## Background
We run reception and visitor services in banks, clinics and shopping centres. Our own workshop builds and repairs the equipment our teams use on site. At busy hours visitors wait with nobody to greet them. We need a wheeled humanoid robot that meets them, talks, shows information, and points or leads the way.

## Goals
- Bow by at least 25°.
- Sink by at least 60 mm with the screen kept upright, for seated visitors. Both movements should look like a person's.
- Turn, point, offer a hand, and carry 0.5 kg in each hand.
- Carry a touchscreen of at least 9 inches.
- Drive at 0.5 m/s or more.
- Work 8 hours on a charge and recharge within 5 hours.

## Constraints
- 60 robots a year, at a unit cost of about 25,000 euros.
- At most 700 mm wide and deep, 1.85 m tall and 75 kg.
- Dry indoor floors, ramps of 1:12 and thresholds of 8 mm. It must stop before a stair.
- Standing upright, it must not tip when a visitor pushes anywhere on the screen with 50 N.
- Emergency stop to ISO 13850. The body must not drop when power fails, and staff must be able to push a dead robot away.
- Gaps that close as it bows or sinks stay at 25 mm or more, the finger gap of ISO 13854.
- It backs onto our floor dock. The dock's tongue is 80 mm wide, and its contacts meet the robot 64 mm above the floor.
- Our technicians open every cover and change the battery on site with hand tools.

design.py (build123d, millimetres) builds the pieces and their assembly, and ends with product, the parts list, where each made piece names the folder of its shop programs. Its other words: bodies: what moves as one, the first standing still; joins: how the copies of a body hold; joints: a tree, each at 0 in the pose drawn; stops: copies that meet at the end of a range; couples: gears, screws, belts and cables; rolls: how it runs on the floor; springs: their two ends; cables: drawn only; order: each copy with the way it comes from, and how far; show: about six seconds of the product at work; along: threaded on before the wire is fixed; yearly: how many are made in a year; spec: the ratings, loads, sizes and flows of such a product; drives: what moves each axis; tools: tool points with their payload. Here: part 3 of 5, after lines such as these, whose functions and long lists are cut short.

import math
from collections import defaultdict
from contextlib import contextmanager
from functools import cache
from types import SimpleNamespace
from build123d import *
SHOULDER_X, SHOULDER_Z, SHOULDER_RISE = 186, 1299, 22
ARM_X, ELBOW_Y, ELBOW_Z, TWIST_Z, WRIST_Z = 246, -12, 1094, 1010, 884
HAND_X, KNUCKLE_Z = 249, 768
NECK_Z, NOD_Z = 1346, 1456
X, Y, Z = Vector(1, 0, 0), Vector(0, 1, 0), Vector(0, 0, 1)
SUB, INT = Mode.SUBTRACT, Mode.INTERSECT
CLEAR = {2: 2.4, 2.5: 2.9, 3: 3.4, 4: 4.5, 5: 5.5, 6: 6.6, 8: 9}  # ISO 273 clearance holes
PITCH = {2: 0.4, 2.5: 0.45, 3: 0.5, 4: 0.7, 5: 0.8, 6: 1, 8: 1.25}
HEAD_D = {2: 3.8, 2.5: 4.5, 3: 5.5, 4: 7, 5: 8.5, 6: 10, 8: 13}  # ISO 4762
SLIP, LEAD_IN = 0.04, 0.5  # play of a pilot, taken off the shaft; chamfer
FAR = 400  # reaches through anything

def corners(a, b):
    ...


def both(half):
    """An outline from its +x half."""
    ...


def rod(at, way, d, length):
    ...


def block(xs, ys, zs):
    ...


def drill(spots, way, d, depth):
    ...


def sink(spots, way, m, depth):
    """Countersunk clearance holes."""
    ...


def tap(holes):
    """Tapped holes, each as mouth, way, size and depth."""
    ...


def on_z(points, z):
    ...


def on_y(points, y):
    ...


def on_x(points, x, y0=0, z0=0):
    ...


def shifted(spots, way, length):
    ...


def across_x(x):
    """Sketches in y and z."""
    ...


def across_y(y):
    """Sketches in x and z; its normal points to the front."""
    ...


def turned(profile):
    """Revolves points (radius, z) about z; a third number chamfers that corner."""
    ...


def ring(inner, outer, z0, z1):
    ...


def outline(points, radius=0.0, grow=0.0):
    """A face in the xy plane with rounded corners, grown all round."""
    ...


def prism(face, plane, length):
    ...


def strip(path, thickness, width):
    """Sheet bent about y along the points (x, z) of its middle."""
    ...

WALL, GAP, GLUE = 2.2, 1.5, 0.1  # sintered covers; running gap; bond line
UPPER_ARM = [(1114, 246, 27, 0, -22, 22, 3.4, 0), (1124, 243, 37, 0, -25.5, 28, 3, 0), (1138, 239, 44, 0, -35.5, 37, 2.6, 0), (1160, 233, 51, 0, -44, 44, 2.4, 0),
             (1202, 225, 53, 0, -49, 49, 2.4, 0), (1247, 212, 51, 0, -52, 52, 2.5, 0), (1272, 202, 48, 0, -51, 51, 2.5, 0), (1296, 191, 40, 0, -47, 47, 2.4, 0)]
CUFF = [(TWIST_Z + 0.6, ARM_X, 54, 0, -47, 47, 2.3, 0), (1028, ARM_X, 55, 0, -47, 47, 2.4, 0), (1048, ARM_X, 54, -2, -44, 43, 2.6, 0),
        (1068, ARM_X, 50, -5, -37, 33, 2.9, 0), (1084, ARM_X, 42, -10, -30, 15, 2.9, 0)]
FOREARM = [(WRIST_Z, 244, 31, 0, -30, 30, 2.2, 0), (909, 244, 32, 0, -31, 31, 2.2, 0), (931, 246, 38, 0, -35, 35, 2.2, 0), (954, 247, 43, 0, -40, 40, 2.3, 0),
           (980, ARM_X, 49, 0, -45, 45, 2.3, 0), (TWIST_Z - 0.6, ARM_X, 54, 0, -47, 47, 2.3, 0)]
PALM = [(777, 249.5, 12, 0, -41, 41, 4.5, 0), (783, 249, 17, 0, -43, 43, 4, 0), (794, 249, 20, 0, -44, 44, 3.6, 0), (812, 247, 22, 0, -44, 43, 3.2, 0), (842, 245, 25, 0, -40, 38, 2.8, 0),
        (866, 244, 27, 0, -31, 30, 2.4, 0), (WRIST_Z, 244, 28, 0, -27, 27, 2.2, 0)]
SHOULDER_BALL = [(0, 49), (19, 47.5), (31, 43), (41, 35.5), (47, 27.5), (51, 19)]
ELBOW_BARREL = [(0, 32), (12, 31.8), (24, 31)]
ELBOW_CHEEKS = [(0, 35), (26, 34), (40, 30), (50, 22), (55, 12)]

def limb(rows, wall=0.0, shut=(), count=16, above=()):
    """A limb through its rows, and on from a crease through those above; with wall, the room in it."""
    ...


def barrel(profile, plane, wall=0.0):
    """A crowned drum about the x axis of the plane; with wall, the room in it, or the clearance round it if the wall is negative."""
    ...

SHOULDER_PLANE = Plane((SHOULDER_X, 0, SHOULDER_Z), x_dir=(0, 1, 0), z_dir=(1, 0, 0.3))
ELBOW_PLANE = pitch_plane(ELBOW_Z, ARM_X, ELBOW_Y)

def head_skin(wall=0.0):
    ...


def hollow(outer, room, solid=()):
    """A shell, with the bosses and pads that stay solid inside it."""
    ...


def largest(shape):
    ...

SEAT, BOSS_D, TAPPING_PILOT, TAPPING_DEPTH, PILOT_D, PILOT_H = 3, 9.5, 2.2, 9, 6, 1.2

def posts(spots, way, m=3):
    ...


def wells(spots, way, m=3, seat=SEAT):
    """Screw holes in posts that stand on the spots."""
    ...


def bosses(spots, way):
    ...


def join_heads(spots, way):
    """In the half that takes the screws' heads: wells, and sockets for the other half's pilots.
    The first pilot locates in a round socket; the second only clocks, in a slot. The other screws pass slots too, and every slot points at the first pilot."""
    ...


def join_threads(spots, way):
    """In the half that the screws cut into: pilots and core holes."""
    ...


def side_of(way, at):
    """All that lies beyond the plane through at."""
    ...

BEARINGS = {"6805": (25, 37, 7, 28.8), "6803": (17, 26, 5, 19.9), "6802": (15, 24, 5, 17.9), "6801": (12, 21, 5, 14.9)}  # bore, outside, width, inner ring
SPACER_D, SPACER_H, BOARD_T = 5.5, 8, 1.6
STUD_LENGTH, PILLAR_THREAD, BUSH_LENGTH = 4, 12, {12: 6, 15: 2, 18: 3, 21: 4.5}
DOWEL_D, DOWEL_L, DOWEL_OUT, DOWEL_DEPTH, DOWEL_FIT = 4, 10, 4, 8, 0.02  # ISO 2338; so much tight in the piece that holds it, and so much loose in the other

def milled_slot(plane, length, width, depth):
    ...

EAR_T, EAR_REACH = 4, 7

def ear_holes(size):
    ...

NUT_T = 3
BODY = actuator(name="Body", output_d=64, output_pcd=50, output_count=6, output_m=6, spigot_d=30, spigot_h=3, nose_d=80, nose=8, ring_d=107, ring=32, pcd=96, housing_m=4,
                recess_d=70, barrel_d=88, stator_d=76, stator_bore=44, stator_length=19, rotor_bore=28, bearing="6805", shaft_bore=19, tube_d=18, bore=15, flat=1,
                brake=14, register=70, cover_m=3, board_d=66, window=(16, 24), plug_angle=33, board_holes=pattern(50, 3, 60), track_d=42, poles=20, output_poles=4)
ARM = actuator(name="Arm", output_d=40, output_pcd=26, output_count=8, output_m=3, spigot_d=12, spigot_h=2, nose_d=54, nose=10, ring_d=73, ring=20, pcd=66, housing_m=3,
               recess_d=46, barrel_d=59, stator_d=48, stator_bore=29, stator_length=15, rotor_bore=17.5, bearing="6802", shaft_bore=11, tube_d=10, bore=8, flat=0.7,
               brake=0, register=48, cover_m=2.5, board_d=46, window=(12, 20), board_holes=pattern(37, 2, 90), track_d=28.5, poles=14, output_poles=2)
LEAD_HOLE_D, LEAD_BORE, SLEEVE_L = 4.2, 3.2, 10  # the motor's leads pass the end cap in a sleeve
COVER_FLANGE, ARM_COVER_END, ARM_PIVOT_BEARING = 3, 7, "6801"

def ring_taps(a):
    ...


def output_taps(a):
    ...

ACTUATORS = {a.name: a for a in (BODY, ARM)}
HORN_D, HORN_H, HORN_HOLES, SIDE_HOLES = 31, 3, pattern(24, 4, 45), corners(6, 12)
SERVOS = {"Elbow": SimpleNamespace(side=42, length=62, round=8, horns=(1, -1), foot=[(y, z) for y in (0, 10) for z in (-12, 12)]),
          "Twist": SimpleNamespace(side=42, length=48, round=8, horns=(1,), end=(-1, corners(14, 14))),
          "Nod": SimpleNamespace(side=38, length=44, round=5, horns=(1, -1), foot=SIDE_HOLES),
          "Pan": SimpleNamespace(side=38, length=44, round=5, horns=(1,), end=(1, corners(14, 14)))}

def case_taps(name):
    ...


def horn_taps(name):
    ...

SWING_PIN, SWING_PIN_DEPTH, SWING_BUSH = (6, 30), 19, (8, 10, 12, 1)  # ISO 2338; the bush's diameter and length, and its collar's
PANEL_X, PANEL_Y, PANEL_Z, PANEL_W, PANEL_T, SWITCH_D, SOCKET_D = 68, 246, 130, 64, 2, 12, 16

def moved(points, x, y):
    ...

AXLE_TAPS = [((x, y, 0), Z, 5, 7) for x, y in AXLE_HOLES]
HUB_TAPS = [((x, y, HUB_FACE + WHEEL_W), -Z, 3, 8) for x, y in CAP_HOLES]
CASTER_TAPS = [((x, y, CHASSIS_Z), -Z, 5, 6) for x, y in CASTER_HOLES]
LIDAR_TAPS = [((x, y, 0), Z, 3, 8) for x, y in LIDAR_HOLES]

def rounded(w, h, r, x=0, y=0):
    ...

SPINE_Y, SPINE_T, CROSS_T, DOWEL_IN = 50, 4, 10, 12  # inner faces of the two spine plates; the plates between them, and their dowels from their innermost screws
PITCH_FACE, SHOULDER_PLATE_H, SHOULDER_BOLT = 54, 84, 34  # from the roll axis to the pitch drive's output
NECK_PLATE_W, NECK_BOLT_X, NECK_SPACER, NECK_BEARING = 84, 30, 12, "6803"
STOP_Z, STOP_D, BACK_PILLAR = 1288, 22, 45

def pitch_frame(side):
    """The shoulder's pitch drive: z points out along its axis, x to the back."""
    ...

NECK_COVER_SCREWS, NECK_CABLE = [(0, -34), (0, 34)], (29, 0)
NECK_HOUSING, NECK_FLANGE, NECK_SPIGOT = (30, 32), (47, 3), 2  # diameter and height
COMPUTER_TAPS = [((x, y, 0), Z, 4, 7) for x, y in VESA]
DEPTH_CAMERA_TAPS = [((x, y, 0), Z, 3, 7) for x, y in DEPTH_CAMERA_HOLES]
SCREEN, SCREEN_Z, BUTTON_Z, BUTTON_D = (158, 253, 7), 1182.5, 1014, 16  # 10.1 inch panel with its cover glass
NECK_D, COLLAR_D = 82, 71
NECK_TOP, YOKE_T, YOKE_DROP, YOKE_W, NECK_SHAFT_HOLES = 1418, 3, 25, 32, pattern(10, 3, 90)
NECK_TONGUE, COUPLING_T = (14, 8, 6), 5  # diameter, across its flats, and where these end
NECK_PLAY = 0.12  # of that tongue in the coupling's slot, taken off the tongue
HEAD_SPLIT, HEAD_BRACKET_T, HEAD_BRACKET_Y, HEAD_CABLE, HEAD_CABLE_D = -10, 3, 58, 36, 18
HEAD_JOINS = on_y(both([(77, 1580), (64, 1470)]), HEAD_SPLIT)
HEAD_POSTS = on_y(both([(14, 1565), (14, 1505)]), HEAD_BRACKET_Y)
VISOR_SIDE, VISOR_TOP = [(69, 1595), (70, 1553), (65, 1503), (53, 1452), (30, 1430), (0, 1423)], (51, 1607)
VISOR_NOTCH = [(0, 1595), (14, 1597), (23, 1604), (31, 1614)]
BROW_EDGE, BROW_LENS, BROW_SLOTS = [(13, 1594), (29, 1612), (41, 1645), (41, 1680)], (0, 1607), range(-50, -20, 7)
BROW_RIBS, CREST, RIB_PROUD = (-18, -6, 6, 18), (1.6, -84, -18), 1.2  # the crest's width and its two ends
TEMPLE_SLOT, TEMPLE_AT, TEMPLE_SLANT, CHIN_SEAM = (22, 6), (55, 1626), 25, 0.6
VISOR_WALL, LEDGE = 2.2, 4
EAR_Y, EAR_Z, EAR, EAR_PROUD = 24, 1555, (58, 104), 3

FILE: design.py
FACE, FACE_Z, FACE_HOLES = (104, 126, 9), 1531, corners(36, 30)
STEREO, STEREO_Z, STEREO_HOLES = (90, 18, 16), 1604, [(-25, 0), (25, 0)]
# The lens barrels end behind the visor, at windows that are 2.5 larger all round
STEREO_LENSES, LENS_Z, LENS_D, LENS_REACH, LENS_WINDOW = (-38, 38), 1599, 8, 23, 13
LENS_RING, LENS_RING_SQUEEZED, LENS_RING_SLANT = (17, 20), 16.3, (15, 11)  # diameter and free length; its length as fitted, and the visor's slant there, sideways and upward
USB_HUB = (36, 28, 14)
MICROPHONES, MICROPHONE_Y, MICROPHONE_Z = (40, 40, 8), 13, 1650


def pan_face():
    return NECK_Z - NECK_SPACER + HORN_H


def neck_journals():
    """From the horn's face: where each bearing's seat begins and ends. A collar lies between them, so that each bearing is pressed on from its own end."""
    top, width = NECK_Z + CROSS_T - pan_face(), BEARINGS[NECK_BEARING][2]
    return (top - NECK_SPIGOT - width - 1, top - NECK_SPIGOT), (top + NECK_HOUSING[1] - width, top + NECK_HOUSING[1] + 1)


def make_neck_shaft():
    """z = 0 is the horn's face. Its tongue stands in the coupling's slot, so that the servo goes on last and comes off alone."""
    (bore, _, _, race), ((z0, z1), (z2, z3)) = BEARINGS[NECK_BEARING], neck_journals()
    top, r, (d, flats, end) = NOD_Z - YOKE_DROP - YOKE_T - pan_face(), bore / 2, NECK_TONGUE
    with BuildPart() as shaft:
        turned([(0, 1), (d / 2, 1, LEAD_IN), (d / 2, z0 - 1.5), (r, z0), (r, z1), (race / 2 - 0.2, z1), (race / 2 - 0.2, z2), (r, z2), (r, z3), (r - 0.25, z3 + 1),
                (r - 0.25, top, LEAD_IN), (0, top)])
        add([block((-d, d), (way * (flats - NECK_PLAY) / 2, way * d), (0, end)) for way in (-1, 1)], mode=SUB)
        tap([(at, -Z, 3, 10) for at in on_z(NECK_SHAFT_HOLES, top)])
    return shaft.part


def make_neck_coupling():
    """Screwed on the pan servo's horn; it passes on torque only."""
    d, flats, _ = NECK_TONGUE
    with BuildPart() as coupling:
        Cylinder(HORN_D / 2, COUPLING_T, align=(Align.CENTER, Align.CENTER, Align.MIN))
        drill(on_z(HORN_HOLES, 0), Z, CLEAR[3], COUPLING_T)
        milled_slot(Plane.XY, d + flats - 1, flats, COUPLING_T)
    return coupling.part


def make_neck_cover():
    z, r = NECK_Z + CROSS_T, NECK_D / 2
    with BuildPart() as cover:
        with BuildSketch(Plane.XZ):
            with BuildLine():
                Polyline((r, 1385), (r, z), (r - WALL, z), (r - WALL, 1384))
                ThreePointArc((r - WALL, 1384), (30, 1394.5), (16.5, 1402))
                Polyline((16.5, 1402), (16.5, NECK_TOP), (18.7, NECK_TOP), (18.7, 1404))
                ThreePointArc((18.7, 1404), (31.5, 1396.3), (r, 1385))
            make_face()
        revolve(axis=Axis.Z)
        feet = [(y, x, z) for x, y in NECK_COVER_SCREWS]
        add([rod(at, Z, 11, 14) for at in feet])
        drill(feet, Z, TAPPING_PILOT, 11)
    return cover.part


def fork_path(servo, drop, reach):
    """A U of 3 mm sheet over both horns of a servo, whose axis is x."""
    x, z = SERVOS[servo].length / 2 + HORN_H + YOKE_T / 2, -drop - YOKE_T / 2
    return [(-x, reach), (-x, z), (x, z), (x, reach)]


def neck_yoke_path():
    return fork_path("Nod", YOKE_DROP, YOKE_W / 2)


def make_neck_yoke():
    with BuildPart() as yoke:
        strip(neck_yoke_path(), YOKE_T, YOKE_W)
        add(block((-50, 50), (-50, 50), (0, 50)) - rod((-50, 0, 0), X, YOKE_W, 100), mode=SUB)
        drill(on_x(HORN_HOLES, -50), X, CLEAR[3], 100)
        sink(on_z(NECK_SHAFT_HOLES, -YOKE_DROP), -Z, 3, YOKE_T)
    return yoke.part


def head_bracket_path():
    y, t, z = HEAD_BRACKET_Y - HEAD_BRACKET_T / 2, HEAD_BRACKET_T / 2, NOD_Z + SERVOS["Nod"].side / 2
    return [(-y, STEREO_Z + 9 - z), (-y, t), (y, t), (y, HEAD_POSTS[0][2] + 12 - z)]


def make_head_bracket():
    """Stands on the nod servo; x points to the back."""
    z, y = NOD_Z + SERVOS["Nod"].side / 2, HEAD_BRACKET_Y
    with BuildPart() as bracket:
        strip(head_bracket_path(), HEAD_BRACKET_T, 88)
        for way in (-1, 1):
            add([block((-y - 1, y + 1), (way * 22, way * 50), (-1, 12)), block((0, y + 1), (way * 22, way * 50), (0, 99))], mode=SUB)
        add(prism(rounded(44, 56, 8, 0, FACE_Z - z), across_x(-y), 5), mode=SUB)
        drill(on_z(SIDE_HOLES, 0), Z, CLEAR[3], HEAD_BRACKET_T)
        drill([(HEAD_CABLE, 0, 0)], Z, HEAD_CABLE_D, HEAD_BRACKET_T)
        drill(on_x(moved(FACE_HOLES, 0, FACE_Z - z) + moved(STEREO_HOLES, 0, STEREO_Z - z), -y), X, CLEAR[3], HEAD_BRACKET_T)
        tap([((y, u, w - z), -X, 3, HEAD_BRACKET_T) for u, _, w in HEAD_POSTS] + [(at, -X, 4, HEAD_BRACKET_T) for at in on_x(ear_holes(USB_HUB), y, 0, FACE_Z - z)])
    return bracket.part


FACE_TAPS = [((x, y, 0), Z, 3, 6) for x, y in FACE_HOLES]
STEREO_TAPS = [((x, y, 0), Z, 3, 6) for x, y in STEREO_HOLES]


def make_face_display():
    with BuildPart() as display:
        with BuildSketch():
            RectangleRounded(*FACE[:2], 10)
        extrude(amount=FACE[2])
        tap(FACE_TAPS)
    return display.part


def make_stereo_camera():
    w, h, d = STEREO
    with BuildPart() as camera:
        Box(w, h, d - 5, align=(Align.CENTER, Align.CENTER, Align.MIN))
        add([rod((x, LENS_Z - STEREO_Z, d - 5), Z, LENS_D, LENS_REACH - d + 5) for x in STEREO_LENSES] + [rod((0, BROW_LENS[1] - STEREO_Z - 1, d - 5), Z, LENS_D, 14)])
        tap(STEREO_TAPS)
    return camera.part


def make_lens_ring():
    """As the visor squeezes it; the slanted end falls toward +x."""
    slant = math.radians(math.hypot(*LENS_RING_SLANT))
    with BuildPart() as foam:
        ring(LENS_D, LENS_RING[0], 0, LENS_RING[1])
        add(side_of(Vector(math.sin(slant), 0, math.cos(slant)), (0, 0, LENS_RING_SQUEEZED)), mode=SUB)
    return foam.part


def visor_edge(grow=0.0):
    """Two arched tops either side of the brow, and one curve from temple to temple round the chin."""
    with BuildSketch(mode=Mode.PRIVATE) as edge:
        with BuildLine():
            Spline(*both(VISOR_SIDE))
            Spline(*both(VISOR_NOTCH[::-1]))
            for way in (-1, 1):
                ThreePointArc(*((way * x, z) for x, z in (VISOR_SIDE[0], VISOR_TOP, VISOR_NOTCH[-1])))
        make_face()
        fillet(edge.vertices(), 8)
        if grow:
            offset(amount=grow)
    return edge.sketch.face()


def visor_prism(grow=0.0):
    return prism(visor_edge(grow), across_y(-40), 100)


def brow_prism(grow=0.0):
    return prism(outline(both(BROW_EDGE), 0, grow), across_y(HEAD_SPLIT - 5 + grow), 120)


def ears():
    """A raised rim round a raised pad"""
    rim = rounded(*EAR, 22, EAR_Y, EAR_Z).cut(rounded(EAR[0] - 14, EAR[1] - 14, 15, EAR_Y, EAR_Z)).face()
    pad = rounded(EAR[0] - 22, EAR[1] - 22, 11, EAR_Y, EAR_Z)
    one = [(prism(face, across_x(50), 60) & Pos(proud, 0, 0) * head_skin()).solid() for face, proud in ((rim, EAR_PROUD), (pad, EAR_PROUD - 1))]
    return one + [ear.mirror(Plane.YZ) for ear in one]


def head_mouth():
    """Room for the neck as the head nods."""
    return prism(rounded(66, 88, 24, 0, -4), Plane.XY.offset(1400), 44)


def make_front_head():
    outer, room = head_skin(), head_skin(WALL)
    ledge = visor_prism(LEDGE) - Pos(0, 3, 0) * room
    rebate = visor_prism(0.3) - Pos(0, GLUE, 0) * head_skin(VISOR_WALL)
    shell = hollow(outer, room, bosses(HEAD_JOINS, Y) + [ledge])
    slots = [prism(Pos(way * TEMPLE_AT[0], TEMPLE_AT[1]) * Rot(0, 0, -way * TEMPLE_SLANT) * SlotOverall(*TEMPLE_SLOT).face(), across_y(-30), 70) for way in (-1, 1)]
    seam = block((-CHIN_SEAM / 2, CHIN_SEAM / 2), (-FAR, -48), (1400, VISOR_SIDE[-1][1])) - Pos(0, CHIN_SEAM / 2, CHIN_SEAM) * outer
    cuts = [side_of(Y, (0, HEAD_SPLIT, 0)), visor_prism(-LEDGE), brow_prism(GLUE), head_mouth(), *slots]
    with BuildPart() as half:
        add(shell)
        add(cuts, mode=SUB)
        add(rebate, mode=SUB)
        add(seam, mode=SUB)
        join_heads(HEAD_JOINS, -Y)
    return largest(half.part)


def make_rear_head():
    pad = block((-20, 20), (HEAD_SPLIT, MICROPHONE_Y + 20), (MICROPHONE_Z, 1700))
    shell = hollow(head_skin().fuse(*ears()), head_skin(WALL), bosses(HEAD_JOINS, Y) + posts(HEAD_POSTS, Y) + [pad])
    with BuildPart() as half:
        add(shell)
        add([side_of(-Y, (0, HEAD_SPLIT, 0)), head_mouth(), *wells(HEAD_POSTS, Y)], mode=SUB)
        join_threads(HEAD_JOINS, -Y)
        drill(on_z(moved(corners(12, 12), 0, MICROPHONE_Y), MICROPHONE_Z - 1), Z, 3, 99)
    return largest(half.part)


def make_visor():
    outer, room, edge = head_skin(), head_skin(VISOR_WALL), visor_prism()
    with BuildPart() as visor:
        add(edge)
        add(outer, mode=INT)
        add(room, mode=SUB)
        drill([(x, -40, LENS_Z) for x in STEREO_LENSES], -Y, LENS_WINDOW, 100)
    return visor.part


def make_brow():
    """The blue insert from the visor to the crown, ribbed where sound goes in."""
    outer, room, edge, visor = Pos(0, -0.5, 0.5) * head_skin(), head_skin(WALL), brow_prism(), visor_prism(0.3)
    width, front, back = CREST
    plans = [rounded(3.5, back - BROW_SLOTS[0] + 6, 1.7, x, (back + BROW_SLOTS[0] - 6) / 2) for x in BROW_RIBS] + [rounded(width, back - front, 0.7, 0, (front + back) / 2)]
    ribs = [(prism(plan, Plane.XY.offset(1616), 50) & Pos(0, -RIB_PROUD, RIB_PROUD) * outer) - Pos(0, 1, -1) * outer for plan in plans]
    with BuildPart() as brow:
        add(edge)
        add(outer, mode=INT)
        add([room, visor], mode=SUB)
        drill(on_y([BROW_LENS], -40), -Y, 9, 100)
        add([prism(rounded(56, 2.5, 1.2, 0, y), Plane.XY.offset(1630), 40) for y in BROW_SLOTS], mode=SUB)
        add(ribs)
    return largest(brow.part)


# ================================================================ arm frame
ROLL_FACE, LINK_T, LINK_W, LINK_R = 42, 3, 30, 19  # the roll drive's output lies this far in front of the shoulder's middle
YOKE_HALF, YOKE_PLATE, YOKE_FOOT, YOKE_R, YOKE_NECK = 18, 5, 8, 38.5, 24
YOKE_SCREWS, COLLAR_SCREW, PIVOT_T = ARM.output_holes[1::2], 17, 5
WASHER_D, WASHER_T = 36, 2
BLOCK, BLOCK_HOLES = (32, 36, 38), (16, 32)  # the elbow block, and how high the links' screws sit in it
FORK_DROP, FORK_R, FORK_W = 35.5, 17, 42
FOREARM_HUB, FOREARM_SCREWS = (36, 60, 24), [(x, z) for x in (-13, 13) for z in (-6, -17)]
BLOCK_Z = ELBOW_Z + SERVOS["Elbow"].side / 2
TWIST_MID_Z = ELBOW_Z - FORK_DROP - YOKE_T - SERVOS["Twist"].length / 2
HUB_TOP_Z = TWIST_MID_Z - SERVOS["Twist"].length / 2 - HORN_H
LINK_WAY = Vector(ARM_X - SHOULDER_X, 0, BLOCK_Z + BLOCK_HOLES[1] - SHOULDER_Z)  # from the shoulder to the link's upper screw
LINK_SPREAD = (BLOCK_HOLES[1] - BLOCK_HOLES[0]) * LINK_WAY.X / -LINK_WAY.Z
LINK_HOLES = (LINK_WAY.length, LINK_WAY.length + math.hypot(BLOCK_HOLES[1] - BLOCK_HOLES[0], LINK_SPREAD))


def make_shoulder_yoke():
    """About the roll axis: x points to the torso, z to the back."""
    foot = PITCH_FACE - YOKE_FOOT
    with BuildPart() as yoke:
        with BuildSketch(Plane.XY.offset(-YOKE_HALF)) as side:
            Circle(YOKE_R)
            with Locations((PITCH_FACE / 2, 0)):
                Rectangle(PITCH_FACE, 2 * YOKE_NECK)
            fillet([v for v in side.vertices() if 0 < v.X < foot and v.Y], 10)
        extrude(amount=2 * YOKE_HALF)
        add(block((-FAR, foot), (-FAR, FAR), (YOKE_PLATE - YOKE_HALF, FAR)), mode=SUB)
        drill([(0, 0, -YOKE_HALF)], Z, ARM.barrel_d, YOKE_PLATE)
        drill(on_z(ARM.housing_holes, -YOKE_HALF), Z, CLEAR[ARM.housing_m], YOKE_PLATE)
        drill([(PITCH_FACE, 0, 0)], -X, ARM.spigot_d, YOKE_FOOT)
        drill(on_x(YOKE_SCREWS, PITCH_FACE), -X, CLEAR[ARM.output_m], YOKE_FOOT)
        tap([((PITCH_FACE - YOKE_FOOT / 2, way * COLLAR_SCREW, way * YOKE_HALF), Z * -way, 3, 9) for way in (-1, 1)])
    return yoke.part


def make_shoulder_pivot():
    """z = 0 is the rear link's inner face."""
    bore, _, width, race = BEARINGS[ARM_PIVOT_BEARING]
    seat = ARM.room + ARM_COVER_END - 2 * ROLL_FACE
    with BuildPart() as part:
        turned([(0, ARM.spigot_h), (ARM.spigot_d / 2 - SLIP / 2, ARM.spigot_h, LEAD_IN), (ARM.spigot_d / 2 - SLIP / 2, 0), (LINK_R, 0), (LINK_R, -PIVOT_T, LEAD_IN), (race / 2 - 0.2, -PIVOT_T),
                (race / 2 - 0.2, seat), (bore / 2, seat), (bore / 2, seat - width, LEAD_IN), (0, seat - width)])
        tap([(at, -Z, 3, PIVOT_T) for at in on_z(ARM.output_holes[::2], 0)])
    return part.part


def link_path():
    drop, t = BLOCK[1] / 2 - ROLL_FACE, LINK_T / 2
    return [(-LINK_R, t), (48, t), (LINK_HOLES[0] - 24, drop + t), (LINK_HOLES[1] + 7, drop + t)]


def make_arm_link():
    """One of the upper arm's two cranked sides; z = 0 is its inner face at the shoulder."""
    with BuildPart() as link:
        strip(link_path(), LINK_T, 2 * LINK_R)
        with BuildSketch() as plan:
            Circle(LINK_R)
            Polygon((0, -LINK_W / 2), (LINK_HOLES[0] - 14, -LINK_W / 2), (LINK_HOLES[1] + 7, -7), (LINK_HOLES[1] + 7, 7), (LINK_HOLES[0] - 14, LINK_W / 2), (0, LINK_W / 2), align=None)
        extrude(amount=50, both=True, mode=INT)
        drill([(0, 0, 0)], Z, ARM.spigot_d, LINK_T)
        drill(on_z(ARM.output_holes, 0), Z, CLEAR[ARM.output_m], LINK_T)
        sink([(x, 0, link_path()[-1][1] + LINK_T / 2) for x in LINK_HOLES], -Z, 3, LINK_T)
    return link.part


def make_link_washer():
    """Lies under the link's screws, so that they clamp metal only; the cover hangs on the thread in its middle."""
    with BuildPart() as washer:
        Cylinder(WASHER_D / 2, WASHER_T, align=(Align.CENTER, Align.CENTER, Align.MIN))
        drill(on_z(ARM.output_holes, 0), Z, CLEAR[ARM.output_m], WASHER_T)
        tap([((0, 0, WASHER_T), -Z, 3, WASHER_T)])
    return washer.part


def make_elbow_block():
    """Stands on the elbow servo; its two lower holes serve the left and the right arm."""
    w, d, h = BLOCK
    with BuildPart() as part:
        Box(w, d, h, align=(Align.CENTER, Align.CENTER, Align.MIN))
        drill([(z, y + ELBOW_Y, 0) for y, z in SERVOS["Elbow"].foot], Z, CLEAR[3], h)
        spots = [(0, BLOCK_HOLES[1]), (-LINK_SPREAD, BLOCK_HOLES[0]), (LINK_SPREAD, BLOCK_HOLES[0])]
        tap([((x, way * d / 2, z), Y * -way, 3, 11) for way in (-1, 1) for x, z in spots])
    return part.part


def elbow_fork_path():
    return fork_path("Elbow", FORK_DROP, FORK_R)


def make_elbow_fork():
    """The origin lies on the twist axis, level with the elbow."""
    with BuildPart() as fork:
        strip(elbow_fork_path(), YOKE_T, 2 * (FORK_R - ELBOW_Y))
        with BuildSketch(Plane.YZ):
            Polygon((-FORK_W / 2, -50), (FORK_W / 2, -50), (FORK_W / 2, 4 - FORK_DROP), (8, -18), (ELBOW_Y + 15, 5), (ELBOW_Y - FORK_R + 1, 0), (-FORK_W / 2, 9 - FORK_DROP), align=None)
            with Locations((ELBOW_Y, 0)):
                Circle(FORK_R - 0.5)
        extrude(amount=50, both=True, mode=INT)
        drill(on_x(HORN_HOLES, -50, ELBOW_Y), X, CLEAR[3], 100)
        sink(on_z(SERVOS["Twist"].end[1], -FORK_DROP), -Z, 3, YOKE_T)
    return fork.part


def make_forearm_hub():
    """Hangs on the twist servo's horn and takes the forearm's eight screws."""
    w, d, h = FOREARM_HUB
    with BuildPart() as hub:
        Box(w, d, h, align=(Align.CENTER, Align.CENTER, Align.MAX))
        drill(on_z(HORN_HOLES, 0), -Z, CLEAR[3], h)
        drill([(0, 0, 0)], -Z, 14, h)
        tap([((x, way * d / 2, z), Y * -way, 3, 10) for way in (-1, 1) for x, z in FOREARM_SCREWS])
    return hub.part


# ================================================================ arm covers (left; the right ones are their mirror images)
BAND_R, COLLAR_END, TONGUE = 47.3, 62, ELBOW_BARREL[-1][0]
CUFF_JOINS = [(ARM_X, y, z) for y in (-36, 35) for z in (1050, 1030)]
CUFF_POSTS = [(ARM_X + SERVOS["Twist"].side / 2, y, TWIST_MID_Z) for y in (-12, 12)]
ARM_SPLIT, BALL_SEAT, CHEEK_RING = ELBOW_Y / 2, 2.5, (51.5, 20)  # the ring: along the elbow's axis, and its radius
ARM_JOINS = on_y([(240, 1270), (276, 1158)], ARM_SPLIT)
WRIST_X, WRIST_SCREW_Z, WRIST_TOP, WRIST_SEAT = FOREARM[0][1], 893, 902, 6
WRIST_HALF, WRIST_R, WRIST_PLAY, WRIST_SIDE_SCREW = 23, 12, 0.1, 6  # the hand's square spigot, and its play in the forearm's socket


def make_shoulder_collar():
    """Half of the black band and collar, in the yoke's frame."""
    ball = rod((0, 0, YOKE_HALF), Z, 2 * (SHOULDER_BALL[1][1] + 1), FAR)
    screw = [(PITCH_FACE - YOKE_FOOT / 2, COLLAR_SCREW, YOKE_HALF)]
    with BuildPart() as half:
        add([rod((0, 0, 0), Z, 2 * BAND_R, YOKE_HALF), rod((20, 0, 0), X, COLLAR_D, COLLAR_END - 20)])
        bore = rod((0, 0, 0), X, COLLAR_D - 2 * WALL, FAR) - block((44, PITCH_FACE), (-FAR, FAR), (YOKE_HALF, FAR))
        add([rod((0, 0, -1), Z, 2 * (BAND_R - WALL), FAR), bore, side_of(-Z, (0, 0, 0.1))], mode=SUB)
        add(ball, mode=SUB)
        add(wells(screw, Z), mode=SUB)
    return largest(half.part)


def link_frame(side, way):
    """The front (way -1) or rear link: x runs down it, z points away from the arm's middle."""
    return Location(Plane((side * SHOULDER_X, way * ROLL_FACE, SHOULDER_Z), x_dir=(side * LINK_WAY.X, 0, LINK_WAY.Z), z_dir=Y * way))


def shoulder_screws(way):
    return [(link_frame(1, way) * Pos(x, y, LINK_T + WASHER_T)).position for x, y in ARM.output_holes[::1 if way < 0 else 2]]


def ball_screw(way):
    return [(SHOULDER_X, way * (ROLL_FACE + LINK_T + WASHER_T), SHOULDER_Z)]


def tongue_screws(way):
    return [(ARM_X + z, ELBOW_Y + way * SERVOS["Elbow"].side / 2, ELBOW_Z + y) for y, z in SIDE_HOLES]


def collar_room(grow):
    plane = Plane(pitch_frame(1))
    return rod(plane.origin + plane.z_dir * (PITCH_FACE - 26 + grow), -plane.z_dir, COLLAR_D + 2 * (GAP + grow), 60)


@cache
def upper_arm_shell():
    outer, room = ((limb(UPPER_ARM, wall, count=20) - collar_room(wall)).fuse(barrel(SHOULDER_BALL, SHOULDER_PLANE, wall)) for wall in (0, WALL))
    cheeks = [[rod((ARM_X + way * (TONGUE + 0.3 - wall), ELBOW_Y, ELBOW_Z), X * way, 2 * (ELBOW_CHEEKS[1][1] + GAP + wall), 60) for way in (-1, 1)] for wall in (0, WALL)]
    outer, room = (body.cut(*cut).fuse(barrel(ELBOW_BARREL, ELBOW_PLANE, wall)) for body, cut, wall in zip((outer, room), cheeks, (0, WALL)))
    pads = [rod(*ball_screw(way), Y * way, 2 * LINK_R, 20) for way in (-1, 1)]
    seats = [block((ARM_X - 17, ARM_X + 17), (ELBOW_Y + way * SERVOS["Elbow"].side / 2, way * FAR), (ELBOW_Z - 11, ELBOW_Z + 11)) for way in (-1, 1)]
    band = rod((SHOULDER_X, -YOKE_HALF - GAP, SHOULDER_Z), Y, 2 * (SHOULDER_BALL[0][1] + 0.6), 2 * (YOKE_HALF + GAP))
    return hollow(outer, room, pads + seats + bosses(ARM_JOINS, Y)).cut(band, rod((ARM_X - 40, ELBOW_Y, ELBOW_Z), X, 55, 80) - seats)


def upper_arm(way):
    shell = upper_arm_shell()
    with BuildPart() as half:
        add(shell)
        add([side_of(Y * -way, (0, ARM_SPLIT, 0)), *wells(ball_screw(way), Y * way, seat=BALL_SEAT), *wells(tongue_screws(way), Y * way, seat=6)], mode=SUB)
        drill(shifted(shoulder_screws(way), Y * way, -WASHER_T), Y * way, HEAD_D[ARM.output_m] + 0.9, FAR)
        (join_heads if way < 0 else join_threads)(ARM_JOINS, -Y)
    return largest(half.part)


@cache
def cuff_shell():
    outer, room = (limb(CUFF, wall, count=9).fuse(barrel(ELBOW_CHEEKS, ELBOW_PLANE, wall)) for wall in (0, WALL))
    gap = TONGUE + GAP
    pocket = [rod((ARM_X - gap, ELBOW_Y, ELBOW_Z), X, 2 * ELBOW_CHEEKS[0][1] + 0.8, 2 * gap), block((ARM_X - gap, ARM_X + gap), (-FAR, ELBOW_Y), (ELBOW_Z - 27, ELBOW_Z + 50))]
    return hollow(outer, room, bosses(CUFF_JOINS, X) + posts(CUFF_POSTS, X)).cut(*pocket)


def cuff(way):
    shell = cuff_shell()
    with BuildPart() as half:
        add(shell)
        add(side_of(X * -way, (ARM_X, 0, 0)), mode=SUB)
        if way > 0:
            add(wells(CUFF_POSTS, X), mode=SUB)
        with Locations(Plane((ARM_X + way * CHEEK_RING[0], ELBOW_Y, ELBOW_Z), z_dir=X)):
            Torus(CHEEK_RING[1], 0.8, mode=SUB)
        (join_heads if way > 0 else join_threads)(CUFF_JOINS, X)
    return largest(half.part)


def hub_screws(way):
    return [(ARM_X + x, way * FOREARM_HUB[1] / 2, HUB_TOP_Z + z) for x, z in FOREARM_SCREWS]


def wrist_screws(way):
    """Two in each half of the forearm, on two faces of the spigot: place and way."""
    return [((WRIST_X, way * WRIST_HALF, WRIST_SCREW_Z), Y * way), ((WRIST_X + WRIST_HALF, way * WRIST_SIDE_SCREW, WRIST_SCREW_Z), X)]


def wrist_spigot(play=0.0):
    return rounded(2 * (WRIST_HALF + play), 2 * WRIST_HALF, WRIST_R, WRIST_X, 0)


@cache
def forearm_shell():
    with BuildPart() as band:
        with BuildSketch(Plane((WRIST_X, 0, WRIST_Z + 2))):
            Ellipse(34.5, 33.5)
        extrude(amount=WRIST_TOP - WRIST_Z - 2)
        fillet(band.edges().filter_by(GeomType.ELLIPSE), 1.5)
    pads = [block((ARM_X - 18, ARM_X + 18), (way * FOREARM_HUB[1] / 2, way * FAR), (HUB_TOP_Z - FOREARM_HUB[2], HUB_TOP_Z - 1)) for way in (-1, 1)]
    shell = hollow(limb(FOREARM, count=11).fuse(band.part), limb(FOREARM, WALL, count=11), [*pads, side_of(-Z, (0, 0, WRIST_TOP + 1))])
    return shell - prism(wrist_spigot(WRIST_PLAY), Plane.XY.offset(WRIST_Z - 1), WRIST_TOP - WRIST_Z + 3)


def forearm(way):
    shell = forearm_shell()
    with BuildPart() as half:
        add(shell)
        add([side_of(Y * -way, (0, way * 0.1, 0)), *wells(hub_screws(way), Y * way, seat=9)], mode=SUB)
        add([cut for at, out in wrist_screws(way) for cut in wells([at], out, seat=WRIST_SEAT)], mode=SUB)
    return half.part


# ================================================================ hands
FINGER, FINGER_TONGUE, FINGER_PLAY, PIN_FIT, PIN_RUN = 17, 7, 0.4, 2.95, 3.3  # a pin is pressed into the fork and runs in the tongue
TENDON, TENDON_BORE, FINGER_SWING, BLUNT = 5.5, 2, (-14, 35, 85), 4.5  # the back stops this far short of each joint, where it would thin to an edge
FINGERS = {"index": (-30, "Long"), "middle": (-10, "Longest"), "ring": (10, "Long"), "little": (30, "Short")}
PROXIMAL, MIDDLE, DISTAL, THUMB = {"Longest": 39, "Long": 36, "Short": 29}, 26, 19, 44
CURL, THUMB_AT, THUMB_ANGLE = (4, 30, 18), (198, -48, 814), 28
KNUCKLE_W, PALM_FLOOR = 84, 786
GRIP_SERVO, GRIP_AT, DRUM_D, DRUM_L, GRIP_SCREWS = (20, 34, 26), (248, 5, 818), 12, 34, [(-3, 13), (19, 13)]
# Each tendon leaves its groove plumb into a low-friction liner, which a rib in the palm leads to its finger in two bends. For each finger: its groove, and the heights of the bends
FAIRLEADS = {"index": (4, 796, 785), "middle": (2, 794, 785), "ring": (1, 798, 786), "little": (0, 800.5, 787.5)}
FAIRLEAD_Z, FAIRLEAD_R, FAIRLEAD_W, LINER = (808, 780), 10, 8, (2.5, 1.5)
HAND_SPLIT, HAND_BACK, HAND_JOINS = 254, (789, 872), [(254, -21, 795), (254, -6, 860)]


def sweep_room(way):
    """Where the neighbour across a joint at the origin swings: up (way 1) or down, and over to -x."""
    with BuildSketch(mode=Mode.PRIVATE) as room:
        for angle in FINGER_SWING:
            a = math.radians(angle)
            SlotCenterPoint((-10 * math.sin(a), way * 10 * math.cos(a)), (0, 0), FINGER + 2 * FINGER_PLAY)
    return room.sketch.face()


def fork_slot(at):
    return at * prism(sweep_room(-1), across_y(FINGER_TONGUE / 2 + FINGER_PLAY), FINGER_TONGUE + 2 * FINGER_PLAY)


def phalanx(length, tip=0):
    """Hangs down from its tongue at the origin and curls toward -x; it ends in a fork, or in a tip of the given width."""
    r, cheeks, root = FINGER / 2, sweep_room(1), TENDON - TENDON_BORE / 2 - 0.2
    pulley = rod((0, -r, 0), Y, 2 * root, FINGER) + block((-root, root), (-r, r), (-r, 0))  # the cords pass it in a groove
    end, slot, gap = (tip or FINGER) / 2, fork_slot(Pos(0, 0, -length)), FINGER_TONGUE / 2 + FINGER_PLAY
    with BuildPart() as part:
        with BuildSketch(Plane.XZ):
            with BuildLine():
                a = math.asin((r - end) / length)
                c, s = math.cos(a), math.sin(a)
                ThreePointArc((-r * c, -r * s), (0, r), (r * c, -r * s))
                ThreePointArc((-end * c, -length - end * s), (0, -length - end), (end * c, -length - end * s))
                for way in (-1, 1):
                    Line((way * r * c, -r * s), (way * end * c, -length - end * s))
            make_face()
        extrude(amount=r, both=True)
        fillet([e for face in part.faces().filter_by(Axis.Y) for e in face.edges()], 5.5 if tip else 3)
        add([prism(cheeks, across_y(way * FINGER_TONGUE / 2), -way * FINGER) for way in (-1, 1)], mode=SUB)
        add([block((r - 1.5, FINGER), (way * FINGER_TONGUE / 2, way * FINGER), (-BLUNT, 0)) for way in (-1, 1)], mode=SUB)
        drill([(0, -r, 0)], Y, PIN_RUN, FINGER)
        add(block((-r, r), (-TENDON_BORE / 2, TENDON_BORE / 2), (-r, r)) - pulley, mode=SUB)
        drill([(x * TENDON, 0, 1 - r) for x in (-1, 1)], -Z, TENDON_BORE, (15 if tip else length) + 1 - r)
        if tip:  # the cords' beads sit in a cross bore
            drill([(-r, 0, -15)], X, 3, FINGER)
        else:
            add([slot, block((r - 1.5, FINGER), (-gap, gap), (-length, BLUNT - length))], mode=SUB)
            drill([(0, -r, -length)], Y, PIN_FIT, FINGER)
    return part.part


def make_longest_phalanx():
    return phalanx(PROXIMAL["Longest"])


def make_long_phalanx():
    return phalanx(PROXIMAL["Long"])


def make_short_phalanx():
    return phalanx(PROXIMAL["Short"])


def make_middle_phalanx():
    return phalanx(MIDDLE)


def make_fingertip():
    return phalanx(DISTAL, 14)


def make_thumb():
    return phalanx(THUMB, 13)


THUMB_ROOT = Pos(THUMB_AT) * Rot(0, THUMB_ANGLE + 4, 0)  # the thumb's fork points this way

@cache
def hand_shell():
    with BuildPart() as thenar:
        for z, x, w, d in ((10, 1, 21, FINGER + 1), (24, 8, 38, 24), (44, 10, 42, 30), (68, 6, 20, 24)):
            with BuildSketch(Plane((x, (z - 10) * 0.55, z))):
                RectangleRounded(w, d, 0.4 * min(w, d))
        loft()
    with BuildPart() as knuckle:
        with BuildSketch(Plane.XZ):
            SlotCenterPoint((0, 6), (0, 0), FINGER)
        extrude(amount=FINGER / 2, both=True)
        fillet([e for face in knuckle.faces().filter_by(Axis.Y) for e in face.edges()], 3)
    x, y, z = GRIP_AT
    outer = limb(PALM, count=15).fuse(THUMB_ROOT * thenar.part, THUMB_ROOT * knuckle.part)
    solid = [side_of(-Z, (0, 0, PALM_FLOOR)), side_of(Z, (0, 0, HAND_BACK[1] + 4)), block((0, x - GRIP_SERVO[0] / 2), (y + 3, y + 23), (z - 9, z + 25)),
             block((0, x + 4), (y + 8, y + GRIP_SERVO[2]), (z - 13, z - 9)),  # a ledge under the servo takes the tendons' pull
             block((HAND_X - TENDON - FAIRLEAD_W / 2, HAND_X - TENDON + FAIRLEAD_W / 2), (-FAR, FAR), (PALM_FLOOR - 1, FAIRLEAD_Z[0])),
             block((0, x + 4), (-FAR, y - DRUM_L - 2), (z - 7, z + 7)), *bosses(HAND_JOINS, X)]
    return hollow(outer, limb(PALM, WALL, count=15), solid)


def hand_back_room(play):
    return block((HAND_SPLIT, FAR), (-FAR, FAR), (HAND_BACK[0] + play, HAND_BACK[1] - play))


def thumb_cords():
    """From the thumb's root to the drum, and to the bead of its return cord."""
    x, y, z = GRIP_AT
    ends = Vector(x - 8, y - DRUM_GROOVES[3], z + TENDON_R), Vector(x - 14, y - DRUM_GROOVES[3], z + 30)
    return [((THUMB_ROOT * Pos(way * TENDON, 0, 7)).position, end) for way, end in zip((1, -1), ends)]


def fairlead_path(finger):
    """In the plane x = 0."""
    groove, *bends = FAIRLEADS[finger]
    start, end = GRIP_AT[1] - DRUM_GROOVES[groove], FINGERS[finger][0]
    with BuildLine(mode=Mode.PRIVATE) as path:
        FilletPolyline((0, start, FAIRLEAD_Z[0]), (0, start, bends[0]), (0, end, bends[1]), (0, end, FAIRLEAD_Z[1]), radius=FAIRLEAD_R)
    return path.wire()


def fairlead(finger, d, bore=0.0):
    path = fairlead_path(finger)
    with BuildPart(mode=Mode.PRIVATE) as tube:
        with BuildSketch(Plane(path @ 0, z_dir=Z)) as section:
            Circle(d / 2)
            if bore:
                Circle(bore / 2, mode=SUB)
        sweep(section.sketch, path)
    return tube.part


def make_liner(finger):
    return fairlead(finger, *LINER)


def grip_screws():
    return [(GRIP_AT[0] - GRIP_SERVO[0] / 2, GRIP_AT[1] + v, GRIP_AT[2] + u) for u, v in GRIP_SCREWS]


@cache
def make_left_palm():
    shell, (x, y, z) = hand_shell(), GRIP_AT
    slots = [fork_slot(Pos(HAND_X, v, KNUCKLE_Z)) for v, _ in FINGERS.values()] + [fork_slot(THUMB_ROOT)]
    with BuildPart() as palm:
        add(shell)
        with BuildSketch(across_y(0)):
            with Locations((HAND_X, KNUCKLE_Z)):
                SlotCenterPoint((0, 4), (0, 0), FINGER)
        extrude(amount=KNUCKLE_W / 2 - 2, both=True)
        add(prism(wrist_spigot(), Plane.XY.offset(WRIST_Z), WRIST_TOP - WRIST_Z))
        add([hand_back_room(0), *slots, *wells(grip_screws(), -X, 2), block((x - 2.2, FAR), (y - DRUM_L - 6.5, y - DRUM_L), (z - 2.2, z + 2.2))], mode=SUB)
        drill([(WRIST_X, 0, HAND_BACK[1])], Z, 26, 40)
        add([rod(at, -out, TAPPING_PILOT, 14) for way in (-1, 1) for at, out in wrist_screws(way)], mode=SUB)
        drill([(HAND_X, -KNUCKLE_W / 2, KNUCKLE_Z)], Y, PIN_FIT, KNUCKLE_W)
        drill([Vector(THUMB_AT) - Y * FINGER], Y, PIN_FIT, 2 * FINGER)
        drill([(HAND_X + TENDON, v, KNUCKLE_Z) for v, _ in FINGERS.values()], Z, TENDON_BORE + 0.5, PALM_FLOOR - KNUCKLE_Z + 1)
        drill([(HAND_X - TENDON, v, KNUCKLE_Z) for v, _ in FINGERS.values()], Z, TENDON_BORE, FAIRLEAD_Z[1] - KNUCKLE_Z)
        add([Pos(HAND_X - TENDON, 0, 0) * fairlead(finger, LINER[0] + 2 * GLUE) for finger in FINGERS], mode=SUB)
        add([rod(root, end - root, TENDON_BORE + 0.5, (end - root).length) for root, end in thumb_cords()], mode=SUB)
        join_threads(HAND_JOINS, X)
    return largest(palm.part)


@cache
def make_left_hand_back():
    shell = hand_shell()
    with BuildPart() as back:
        add(shell)
        add(hand_back_room(0.2), mode=INT)
        join_heads(HAND_JOINS, X)
    return largest(back.part)


# The grip servo, about its shaft: z = 0 is its front face, and x points up the hand.
GRIP_TAPS = [((u, way * GRIP_SERVO[0] / 2, -v), Y * -way, 2, 6) for way in (-1, 1) for u, v in GRIP_SCREWS]
SHAFT_D, SHAFT_L, SHAFT_FLAT, SET_SCREW_Z, CORD_HOLE = 6, 7, 0.5, 4.5, 1.5
DRUM_GROOVES, TENDON_D, TENDON_R = (11, 16, 21, 26, 31), 0.8, DRUM_D / 2 - 1


def make_grip_case():
    w, l, h = GRIP_SERVO
    with BuildPart() as case:
        add(block((-9, l - 9), (-w / 2, w / 2), (-h, 0)))
        fillet(case.edges().filter_by(Axis.Z), 2)
        drill([(0, 0, 0)], -Z, SHAFT_D + 0.1, 10.1)
        tap(GRIP_TAPS)
    return case.part


def make_grip_shaft():
    with BuildPart() as shaft:
        turned([(0, -10), (SHAFT_D / 2 - SLIP / 2, -10), (SHAFT_D / 2 - SLIP / 2, SHAFT_L, 0.3), (0, SHAFT_L)])
        add(block((SHAFT_D / 2 - SHAFT_FLAT, SHAFT_D), (-SHAFT_D, SHAFT_D), (1, SHAFT_L)), mode=SUB)
    return shaft.part


def make_drum():
    r = DRUM_D / 2
    grooves = [point for z in DRUM_GROOVES for point in ((r, z - 1), (r - 1.5, z - 1), (r - 1.5, z + 1), (r, z + 1))]
    with BuildPart() as drum:
        turned([(0, SHAFT_L + 1), (SHAFT_D / 2, SHAFT_L + 1), (SHAFT_D / 2, 1), (r, 1), *grooves, (r, DRUM_L + 1), (2, DRUM_L + 1), (2, DRUM_L + 6, 0.3), (0, DRUM_L + 6)])
        drill([(0, -r, z) for z in DRUM_GROOVES], Y, CORD_HOLE, DRUM_D)  # each tendon's bead sits behind its hole
        tap([((r, 0, SET_SCREW_Z), -X, 3, r)])
    return drum.part


@cache
def make_left_front_upper_arm():
    return upper_arm(-1)


@cache
def make_left_front_forearm():
    return forearm(-1)


@cache
def make_left_rear_upper_arm():
    return upper_arm(1)


@cache
def make_left_rear_forearm():
    return forearm(1)


@cache
def make_left_inner_cuff():
    return cuff(-1)


@cache
def make_left_outer_cuff():
    return cuff(1)


def make_right_front_upper_arm():
    return mirror(make_left_front_upper_arm(), Plane.YZ)


def make_right_rear_upper_arm():
    return mirror(make_left_rear_upper_arm(), Plane.YZ)


def make_right_inner_cuff():
    return mirror(make_left_inner_cuff(), Plane.YZ)


def make_right_outer_cuff():
    return mirror(make_left_outer_cuff(), Plane.YZ)


def make_right_front_forearm():
    return mirror(make_left_front_forearm(), Plane.YZ)


def make_right_rear_forearm():
    return mirror(make_left_rear_forearm(), Plane.YZ)


def make_right_palm():
    return mirror(make_left_palm(), Plane.YZ)


def make_right_hand_back():
    return mirror(make_left_hand_back(), Plane.YZ)


# ================================================================ what is made and what is bought
GREY, BLUE, BLACK, BARE = "#c4c4c7 paint", "#2f9fd4 paint", "#141416 paint", "aluminium"
ALU, SHEET = "aluminium 6061-T6", "aluminium 5052-H32"
HANDS, RATIOS = {"left": 1, "right": -1}, {"Body": 120, "Waist": 50, "Arm": 100}


def made(material, finish, *names):
    return {name: {"folder": name.lower().replace(" ", "_"), "material": material, "finish": finish} for name in names}


def threads(holes, male=False):
    return [{"male": male, "d": m, "pitch": PITCH.get(m, 1), "from": list(at), "to": list(Vector(at) + way * depth)} for at, way, m, depth in holes]


def bought(name, grams, finish="black plastic", material="ABS", taps=(), studs=()):
    holes = threads(taps) + threads(studs, True)
    return {"bought": name, "finish": finish, "material": material, "grams": grams, **({"threads": holes} if holes else {})}


def drive_parts(a, reducer, motor, grams):
    """What is bought for one size of actuator; reducer: its frame size by name; grams: ring, output, wave generator, stator, rotor, its encoder ring."""
    steel = {"finish": "steel", "material": "steel"}
    return {f"{a.name} stator": bought(motor, grams[3], "copper", "steel"), f"{a.name} rotor": bought(motor, grams[4], **steel),
            f"{a.name} rotor encoder": bought(f"magnetic encoder ring N35SH, {a.poles} poles on its face, bore {a.stub}", grams[5], "blackened steel", "steel"),
            f"{a.name} output encoder": bought(f"magnetic encoder ring N35SH, {a.output_poles} poles on its face, bore {a.tube_d}", 2, "blackened steel", "steel"),
            **{name: entry for size, frame in reducer.items() for unit in [f"strain wave reducer size {frame}, {RATIOS[size]}:1, with crossed-roller bearing and lip seal"] for name, entry in {
                f"{size} reducer ring": bought(unit, grams[0], taps=ring_taps(a), **steel), f"{size} reducer output": bought(unit, grams[1], taps=output_taps(a), **steel),
                f"{size} wave generator": bought(unit, grams[2], **steel)}.items()}}


def servo_parts(name, rating, grams):
    unit = f"CAN servo 24 V {rating} N m, with output encoder; unpowered, it shorts its winding"
    return {f"{name} servo case": bought(unit, grams, "blackened steel", "aluminium", case_taps(name)), f"{name} servo horn": bought(unit, 20, BARE, "aluminium", horn_taps(name))}


HUB_MOTOR = "gearless hub motor 24 V 150 W with Hall sensors, encoder and spring-applied brake 12 V 5 N m with hand release by cable"
BRAKE, GRIP = "spring-applied brake 12 V 11 W 3 N m", "CAN servo 24 V 0.8 N m, self-locking steel gears, shaft 6 with a flat"
CASTER = "twin-wheel swivel caster 52 mm"
PANEL_THREAD = lambda d: [((0, 0, 0), -Z, d, 12)]
PIECES = {
    **made("mild steel S235", "black paint", "Chassis"),
    **made("mild steel S235", "zinc steel", "Ankle drive cheek", "Ankle idler cheek", "Shin drive plate", "Shin idler plate", "Thigh drive plate", "Thigh idler plate",
           "Hip drive cheek", "Hip idler cheek", "Hip top", "Spring bar"),
    **made("spring steel", "steel", "Wheel spring"),
    **made("steel DC01", "zinc steel", "Battery strap", "Lidar stand", "Rear panel", "Head bracket", "Link washer"),
    **made(SHEET, BARE, "Arm link", "Elbow fork"),
    **made(SHEET, BLACK, "Neck yoke"),
    **made(ALU, BARE, "Wheel bracket", "Swing arm", "Swing lug", "Neck coupling", "Shin web", "Thigh web", "Waist plate", "Front spine", "Rear spine", "Spine brace", "Shoulder plate", "Neck plate", "Neck housing", "Shoulder yoke",
           "Shoulder pivot", "Elbow block", "Forearm hub", "Drum", *(f"{size} {part}" for size in ACTUATORS for part in ("housing", "end cap", "output tube", "cover"))),
    **made("steel C45", "blackened steel", "Neck shaft"),
    **made("steel C45", "steel", "Body rotor shaft", "Arm rotor shaft", "Knee pivot", "Cheek pivot"),
    **made("FR4", "green plastic", "Body driver board", "Arm driver board", "Power board", "Hub board"),
    **made("ABS", GREY, "Left hood", "Right hood", "Front skirt", "Rear skirt", "Chest", "Back"),
    **made("rubber EPDM", "#c4c4c7 rubber", "Left apron", "Right apron"),  # 60 Shore A
    **made("resin", "#0b0b0d translucent plastic", "Visor"),  # smoked: the face's LEDs shine through it
    **made("PA12", GREY, "Wheel cap", "Front ankle cover", "Rear ankle cover", "Front knee cover", "Rear knee cover", "Front shin", "Rear shin", "Front thigh", "Rear thigh",
           "Front pelvis", "Rear pelvis", "Camera bezel", "Front head", "Rear head", "Thumb", "Sensor stand",
           *(f"{hand} {part}" for hand in ("Left", "Right") for part in ("front upper arm", "rear upper arm", "inner cuff", "outer cuff", "front forearm", "rear forearm", "palm", "hand back"))),
    **made("PA12", "white plastic", "Left hood rib", "Right hood rib", "Left hood boss", "Right hood boss", "Left skirt lug", "Right skirt lug", "Nose lug"),
    **made("PA12", BLUE, "Thigh trim", "Shin trim", "Waist ring", "Brow"),
    **made("PA12", BLACK, "Screen bezel", "Neck cover", "Shoulder collar", "Longest phalanx", "Long phalanx", "Short phalanx", "Middle phalanx", "Fingertip"),
    **drive_parts(BODY, {"Body": 25, "Waist": 25}, "frameless brushless motor 76 mm 24 V 200 W, 0.3 N m/A", (1020, 350, 130, 290, 70, 28)),
    **drive_parts(ARM, {"Arm": 17}, "frameless brushless motor 48 mm 24 V 60 W, 0.13 N m/A", (295, 110, 40, 85, 25, 14)),
    "Brake magnet": bought(BRAKE, 190, "blackened steel", "steel"), "Brake disc": bought(BRAKE, 25, "steel", "steel"),
    **servo_parts("Elbow", 6, 290), **servo_parts("Twist", 5, 230), **servo_parts("Nod", 3, 125), **servo_parts("Pan", 2.4, 115),
    "Grip servo case": bought(GRIP, 51, "blackened steel", "aluminium", GRIP_TAPS), "Grip servo shaft": bought(GRIP, 4, "steel", "steel"),
    "Hub stator": bought(HUB_MOTOR, 1850, "steel", "steel", AXLE_TAPS), "Hub rotor": bought(HUB_MOTOR, 1200, "black paint", "aluminium", HUB_TAPS),
    "Tyre": bought("solid rubber tyre 196 x 42, bonded on the hub motor", 550, "black rubber", "rubber"),
    **{name: entry for kind in ("Caster", "Rear caster") for name, entry in {f"{kind} flange": bought(CASTER, 70, GREY, "aluminium", CASTER_TAPS),
       f"{kind} fork": bought(CASTER, 90, GREY, "aluminium"), f"{kind} wheels": bought(CASTER, 100, material="PA6")}.items()},
    "Swing pin": {"bought": "ISO2338 {}x{}".format(*SWING_PIN)}, "Swing bush": bought("flanged polymer plain bearing 6 x 8 x 10", 0.4, "#55565a plastic", "PA6"),
    "Battery": bought("lithium-ion battery 22.2 V 40 Ah with protection board, 40 A fuse, thermistor and a one-way charging port", 6900, "#27405e plastic"),
    "Lead sleeve": bought(f"silicone sleeving {LEAD_HOLE_D} x {LEAD_BORE}, cut to {SLEEVE_L}", 0.1, "black rubber", "silicone"),
    **{f"{finger.title()} liner": {**bought("nylon tube {} x {}, lined with PTFE, cut to {:.0f}".format(*LINER, fairlead_path(finger).length), 0.2, "white plastic", "PA12"), "flexible": True} for finger in FINGERS},
    "Battery pad": bought("self-adhesive foam strip 3 x 36 x 250", 5, "black rubber", "foam"),
    "Contactor": bought("DC contactor 12 V coil 2 W, 60 A, with mirror contact and precharge", 260),
    "Safety relay": bought("two-channel safety relay 12 V 2 W, outputs delayed 0.5 s, monitored reset and feedback loop", 180, "#e2b600 plastic"),
    "Wheel driver": bought("dual brushless wheel driver 15-30 V 2 x 10 A, with regulated 12 V brake outputs and 27 V chopper", 380, BARE, "aluminium"),
    "Braking resistor": bought("braking resistor 2.2 ohm 50 W in an aluminium case", 45, BARE, "aluminium"), "Base computer": bought("navigation computer 12 V 8 W", 300, BARE, "aluminium"),
    "Dock contacts": bought("sprung charging contacts 30 V 10 A", 60), "Lidar": bought("2D lidar 12 V 3 W", 190, taps=LIDAR_TAPS),
    "Thigh sensor": bought("ultrasonic range sensor 9-30 V 0.3 W, CAN with terminator", 6),
    "Drop sensor": bought("multizone time-of-flight drop sensor 5 V 0.3 W", 6, "#ececec plastic"), "Beacon": bought("infrared docking receiver 5 V 0.1 W", 6, "#77777a plastic"),
    "Lamp": bought("LED marker lamp 12 V 0.3 W, with keyed plugs", 6, "white plastic", "PC"),
    "Main switch": bought("two-pole toggle switch 30 V 30 A, neck M12", 45, studs=[((0, 0, -PANEL_T), Z, SWITCH_D, 10)]),
    "Charge socket": bought("keyed charging socket 16 mm, 10 A", 25, "steel", "brass", studs=PANEL_THREAD(SOCKET_D)),
    "Button": bought("push button 16 mm, 24 V", 14, "#d5e0d2 plastic", studs=PANEL_THREAD(BUTTON_D)),
    "Release button": bought("twist-lock pull knob 12 mm for two Bowden cables, with a switch", 45, studs=PANEL_THREAD(SWITCH_D)),
    "Stop button": bought("latching emergency stop button 22 mm, 2 NC", 45, "#c0281e plastic", studs=PANEL_THREAD(STOP_D)),
    **{f"Panel nut M{d}": bought(f"panel nut M{d} x 1", d // 7, "steel", "brass", [((0, 0, 0), -Z, d, NUT_T)]) for d in (SWITCH_D, SOCKET_D, STOP_D)},
    "Computer": bought("fanless computer 9-36 V 25 W, USB-C 5 V 3 A, VESA 75", 750, BARE, "aluminium", COMPUTER_TAPS), "Fan": bought("fan 60 x 15, 12 V 1 W", 35),
    "Speaker": bought("speaker 4 ohm 3 W in its box", 95), "Depth camera": bought("depth camera 5 V 2 W", 75, taps=DEPTH_CAMERA_TAPS),
    "Touchscreen": bought("10.1 inch touchscreen 12 V 5 W", 480, "#bfc0c4 plastic", "glass"), "Face display": bought("colour LED matrix 5 V 4 W", 110, taps=FACE_TAPS),
    "Stereo camera": bought("stereo camera 5 V 1.5 W", 40, taps=STEREO_TAPS), "Microphones": bought("microphone array with touch sensor 5 V 0.5 W", 14),
    "Lens ring": bought("self-adhesive foam ring {} x {} x {}".format(LENS_D, *LENS_RING), 0.2, "black rubber", "foam"),
    "Chest microphone": bought("USB microphone 20 mm, 5 V 0.1 W", 6), "USB hub": bought("USB 3 hub, 5 V 3 A, three keyed ports", 16),
    "Dowel": {"bought": f"ISO2338 {DOWEL_D}x{DOWEL_L}"}}

# ================================================================ how it goes together
PLACES, BODIES = defaultdict(list), defaultdict(list)
JOINS, JOINTS, STOPS, SPRINGS, COUPLES, DRIVES, ORDER, BENCHES = [], [], [], [], [], [], [], []
HERE = Location()
SCREW_KINDS = {"Cap": "ISO4762 M", "Countersunk": "ISO10642 M", "Button": "ISO7380 M", "Set": "ISO4026 M", "Tapping": "TAPPING "}


def copy_of(name, body, place=HERE):
    PLACES[name].append(place)
    BODIES[body].append(f"{name}-{len(PLACES[name])}")
    return BODIES[body][-1]


def step(copies, *moves):
    """One step of the assembly; the moves lead from its place outward."""
    way = {"path": [list(move) for move in moves]} if moves[1:] else {"from": list(moves[0].normalized()), "travel": moves[0].length} if moves else {}
    (BENCHES[-1] if BENCHES else ORDER).append({"put": copies, **way})


def fit(name, body, place=HERE, *moves):
    copy = copy_of(name, body, place)
    step([copy], *moves)
    return copy


@contextmanager
def bench(name, *moves):
    """What is fitted inside is built aside, and then goes on as one."""
    BENCHES.append([])
    yield
    ORDER.append({"group": name, "steps": BENCHES.pop()})
    step([f"@{name}"], *moves)


def join(how, one, *others):
    JOINS.extend([one, other, how] for other in others)


def along(frame, way):
    return (frame * Pos(way)).position - frame.position


def stand(at, way, frame=HERE):
    return frame * Location(Plane(at, z_dir=way))


def screws(kind, m, length, body, spots, way, frame=HERE):
    """The spots are where they bear, and their heads point along way."""
    name = f"{kind} screw {'' if kind == 'Tapping' else 'M'}{m}x{length}"
    PIECES[name] = {"bought": f"{SCREW_KINDS[kind]}{m}x{length}", "finish": "blackened steel"}
    step([copy_of(name, body, stand(at, way, frame)) for at in spots], along(frame, way) * (length + 2))


def join_screws(body, spots, way, frame=HERE):
    screws("Tapping", 2.9, 13, body, shifted(spots, way, SEAT + PILOT_H), way, frame)


def spacers(length, body, spots, way, frame=HERE):
    PIECES[f"Spacer {length}"] = bought(f"spacer 3.2 x {SPACER_D} x {length}", 1, "steel", "brass")
    step([copy_of(f"Spacer {length}", body, stand(at, way, frame)) for at in spots], along(frame, way) * 20)


def pillars(length, body, spots, way):
    PIECES[f"Pillar {length}"] = bought(f"hexagon pillar M4 x {length}, male-female", length // 9, BARE, "aluminium", [((0, 0, length), -Z, 4, PILLAR_THREAD)], [((0, 0, 0), -Z, 4, STUD_LENGTH)])
    step([copy_of(f"Pillar {length}", body, stand(at, way)) for at in spots], way * 20)


def dowels(holder, body, spots, way, frame=HERE):
    """Pressed in where way points out of the holder."""
    pins = [copy_of("Dowel", body, stand(at, way, frame)) for at in shifted(spots, way, DOWEL_OUT - DOWEL_L)]
    step(pins, along(frame, way) * DOWEL_L)
    join("press", holder, *pins)


def cable_bush(d, body, wall, frame, travel=20):
    PIECES[f"Cable bush {d}"] = bought(f"nylon cable bush for a hole of {d}", 0.3, material="PA6")
    join("glue", wall, fit(f"Cable bush {d}", body, frame, along(frame, Z) * travel))


def bearing(name, inner_body, outer_body, place, move):
    PIECES.update({f"Bearing {name} {race}": {"bought": f"BEARING {name}"} for race in ("inner", "outer")})
    rings = [copy_of(f"Bearing {name} inner", inner_body, place), copy_of(f"Bearing {name} outer", outer_body, place)]
    step(rings, move)
    return rings


def circuit_board(name, body, frame, holes, length):
    """On spacers above z = 0 of the frame."""
    spacers(SPACER_H, body, on_z(holes, 0), Z, frame)
    fit(name, body, frame * Pos(0, 0, SPACER_H), along(frame, Z) * 30)
    screws("Cap", 3, length, body, on_z(holes, SPACER_H + BOARD_T), Z, frame)


def cased_unit(name, size, body, frame):
    fit(name, body, frame, along(frame, Z) * 60)
    screws("Cap", 4, 8, body, on_z(ear_holes(size), EAR_T), Z, frame)


def panel_unit(name, d, body, frame, panel):
    fit(name, body, frame, along(frame, Z) * 60)
    fit(f"Panel nut M{d}", body, frame * Pos(0, 0, -panel), along(frame, -Z) * 40)


def hinge(name, on, moves, at, axis, span=None, **more):
    JOINTS.append({"name": name, "type": "hinge", "on": on, "moves": moves, "at": list(at), "axis": list(axis), **({"range": list(span)} if span else {}), **more})


def drive(joint, by, rated, peak, speed, brake=False):
    DRIVES.append({"joint": joint, "by": by, "rated": rated, "peak": peak, "speed": speed, "brake": brake})
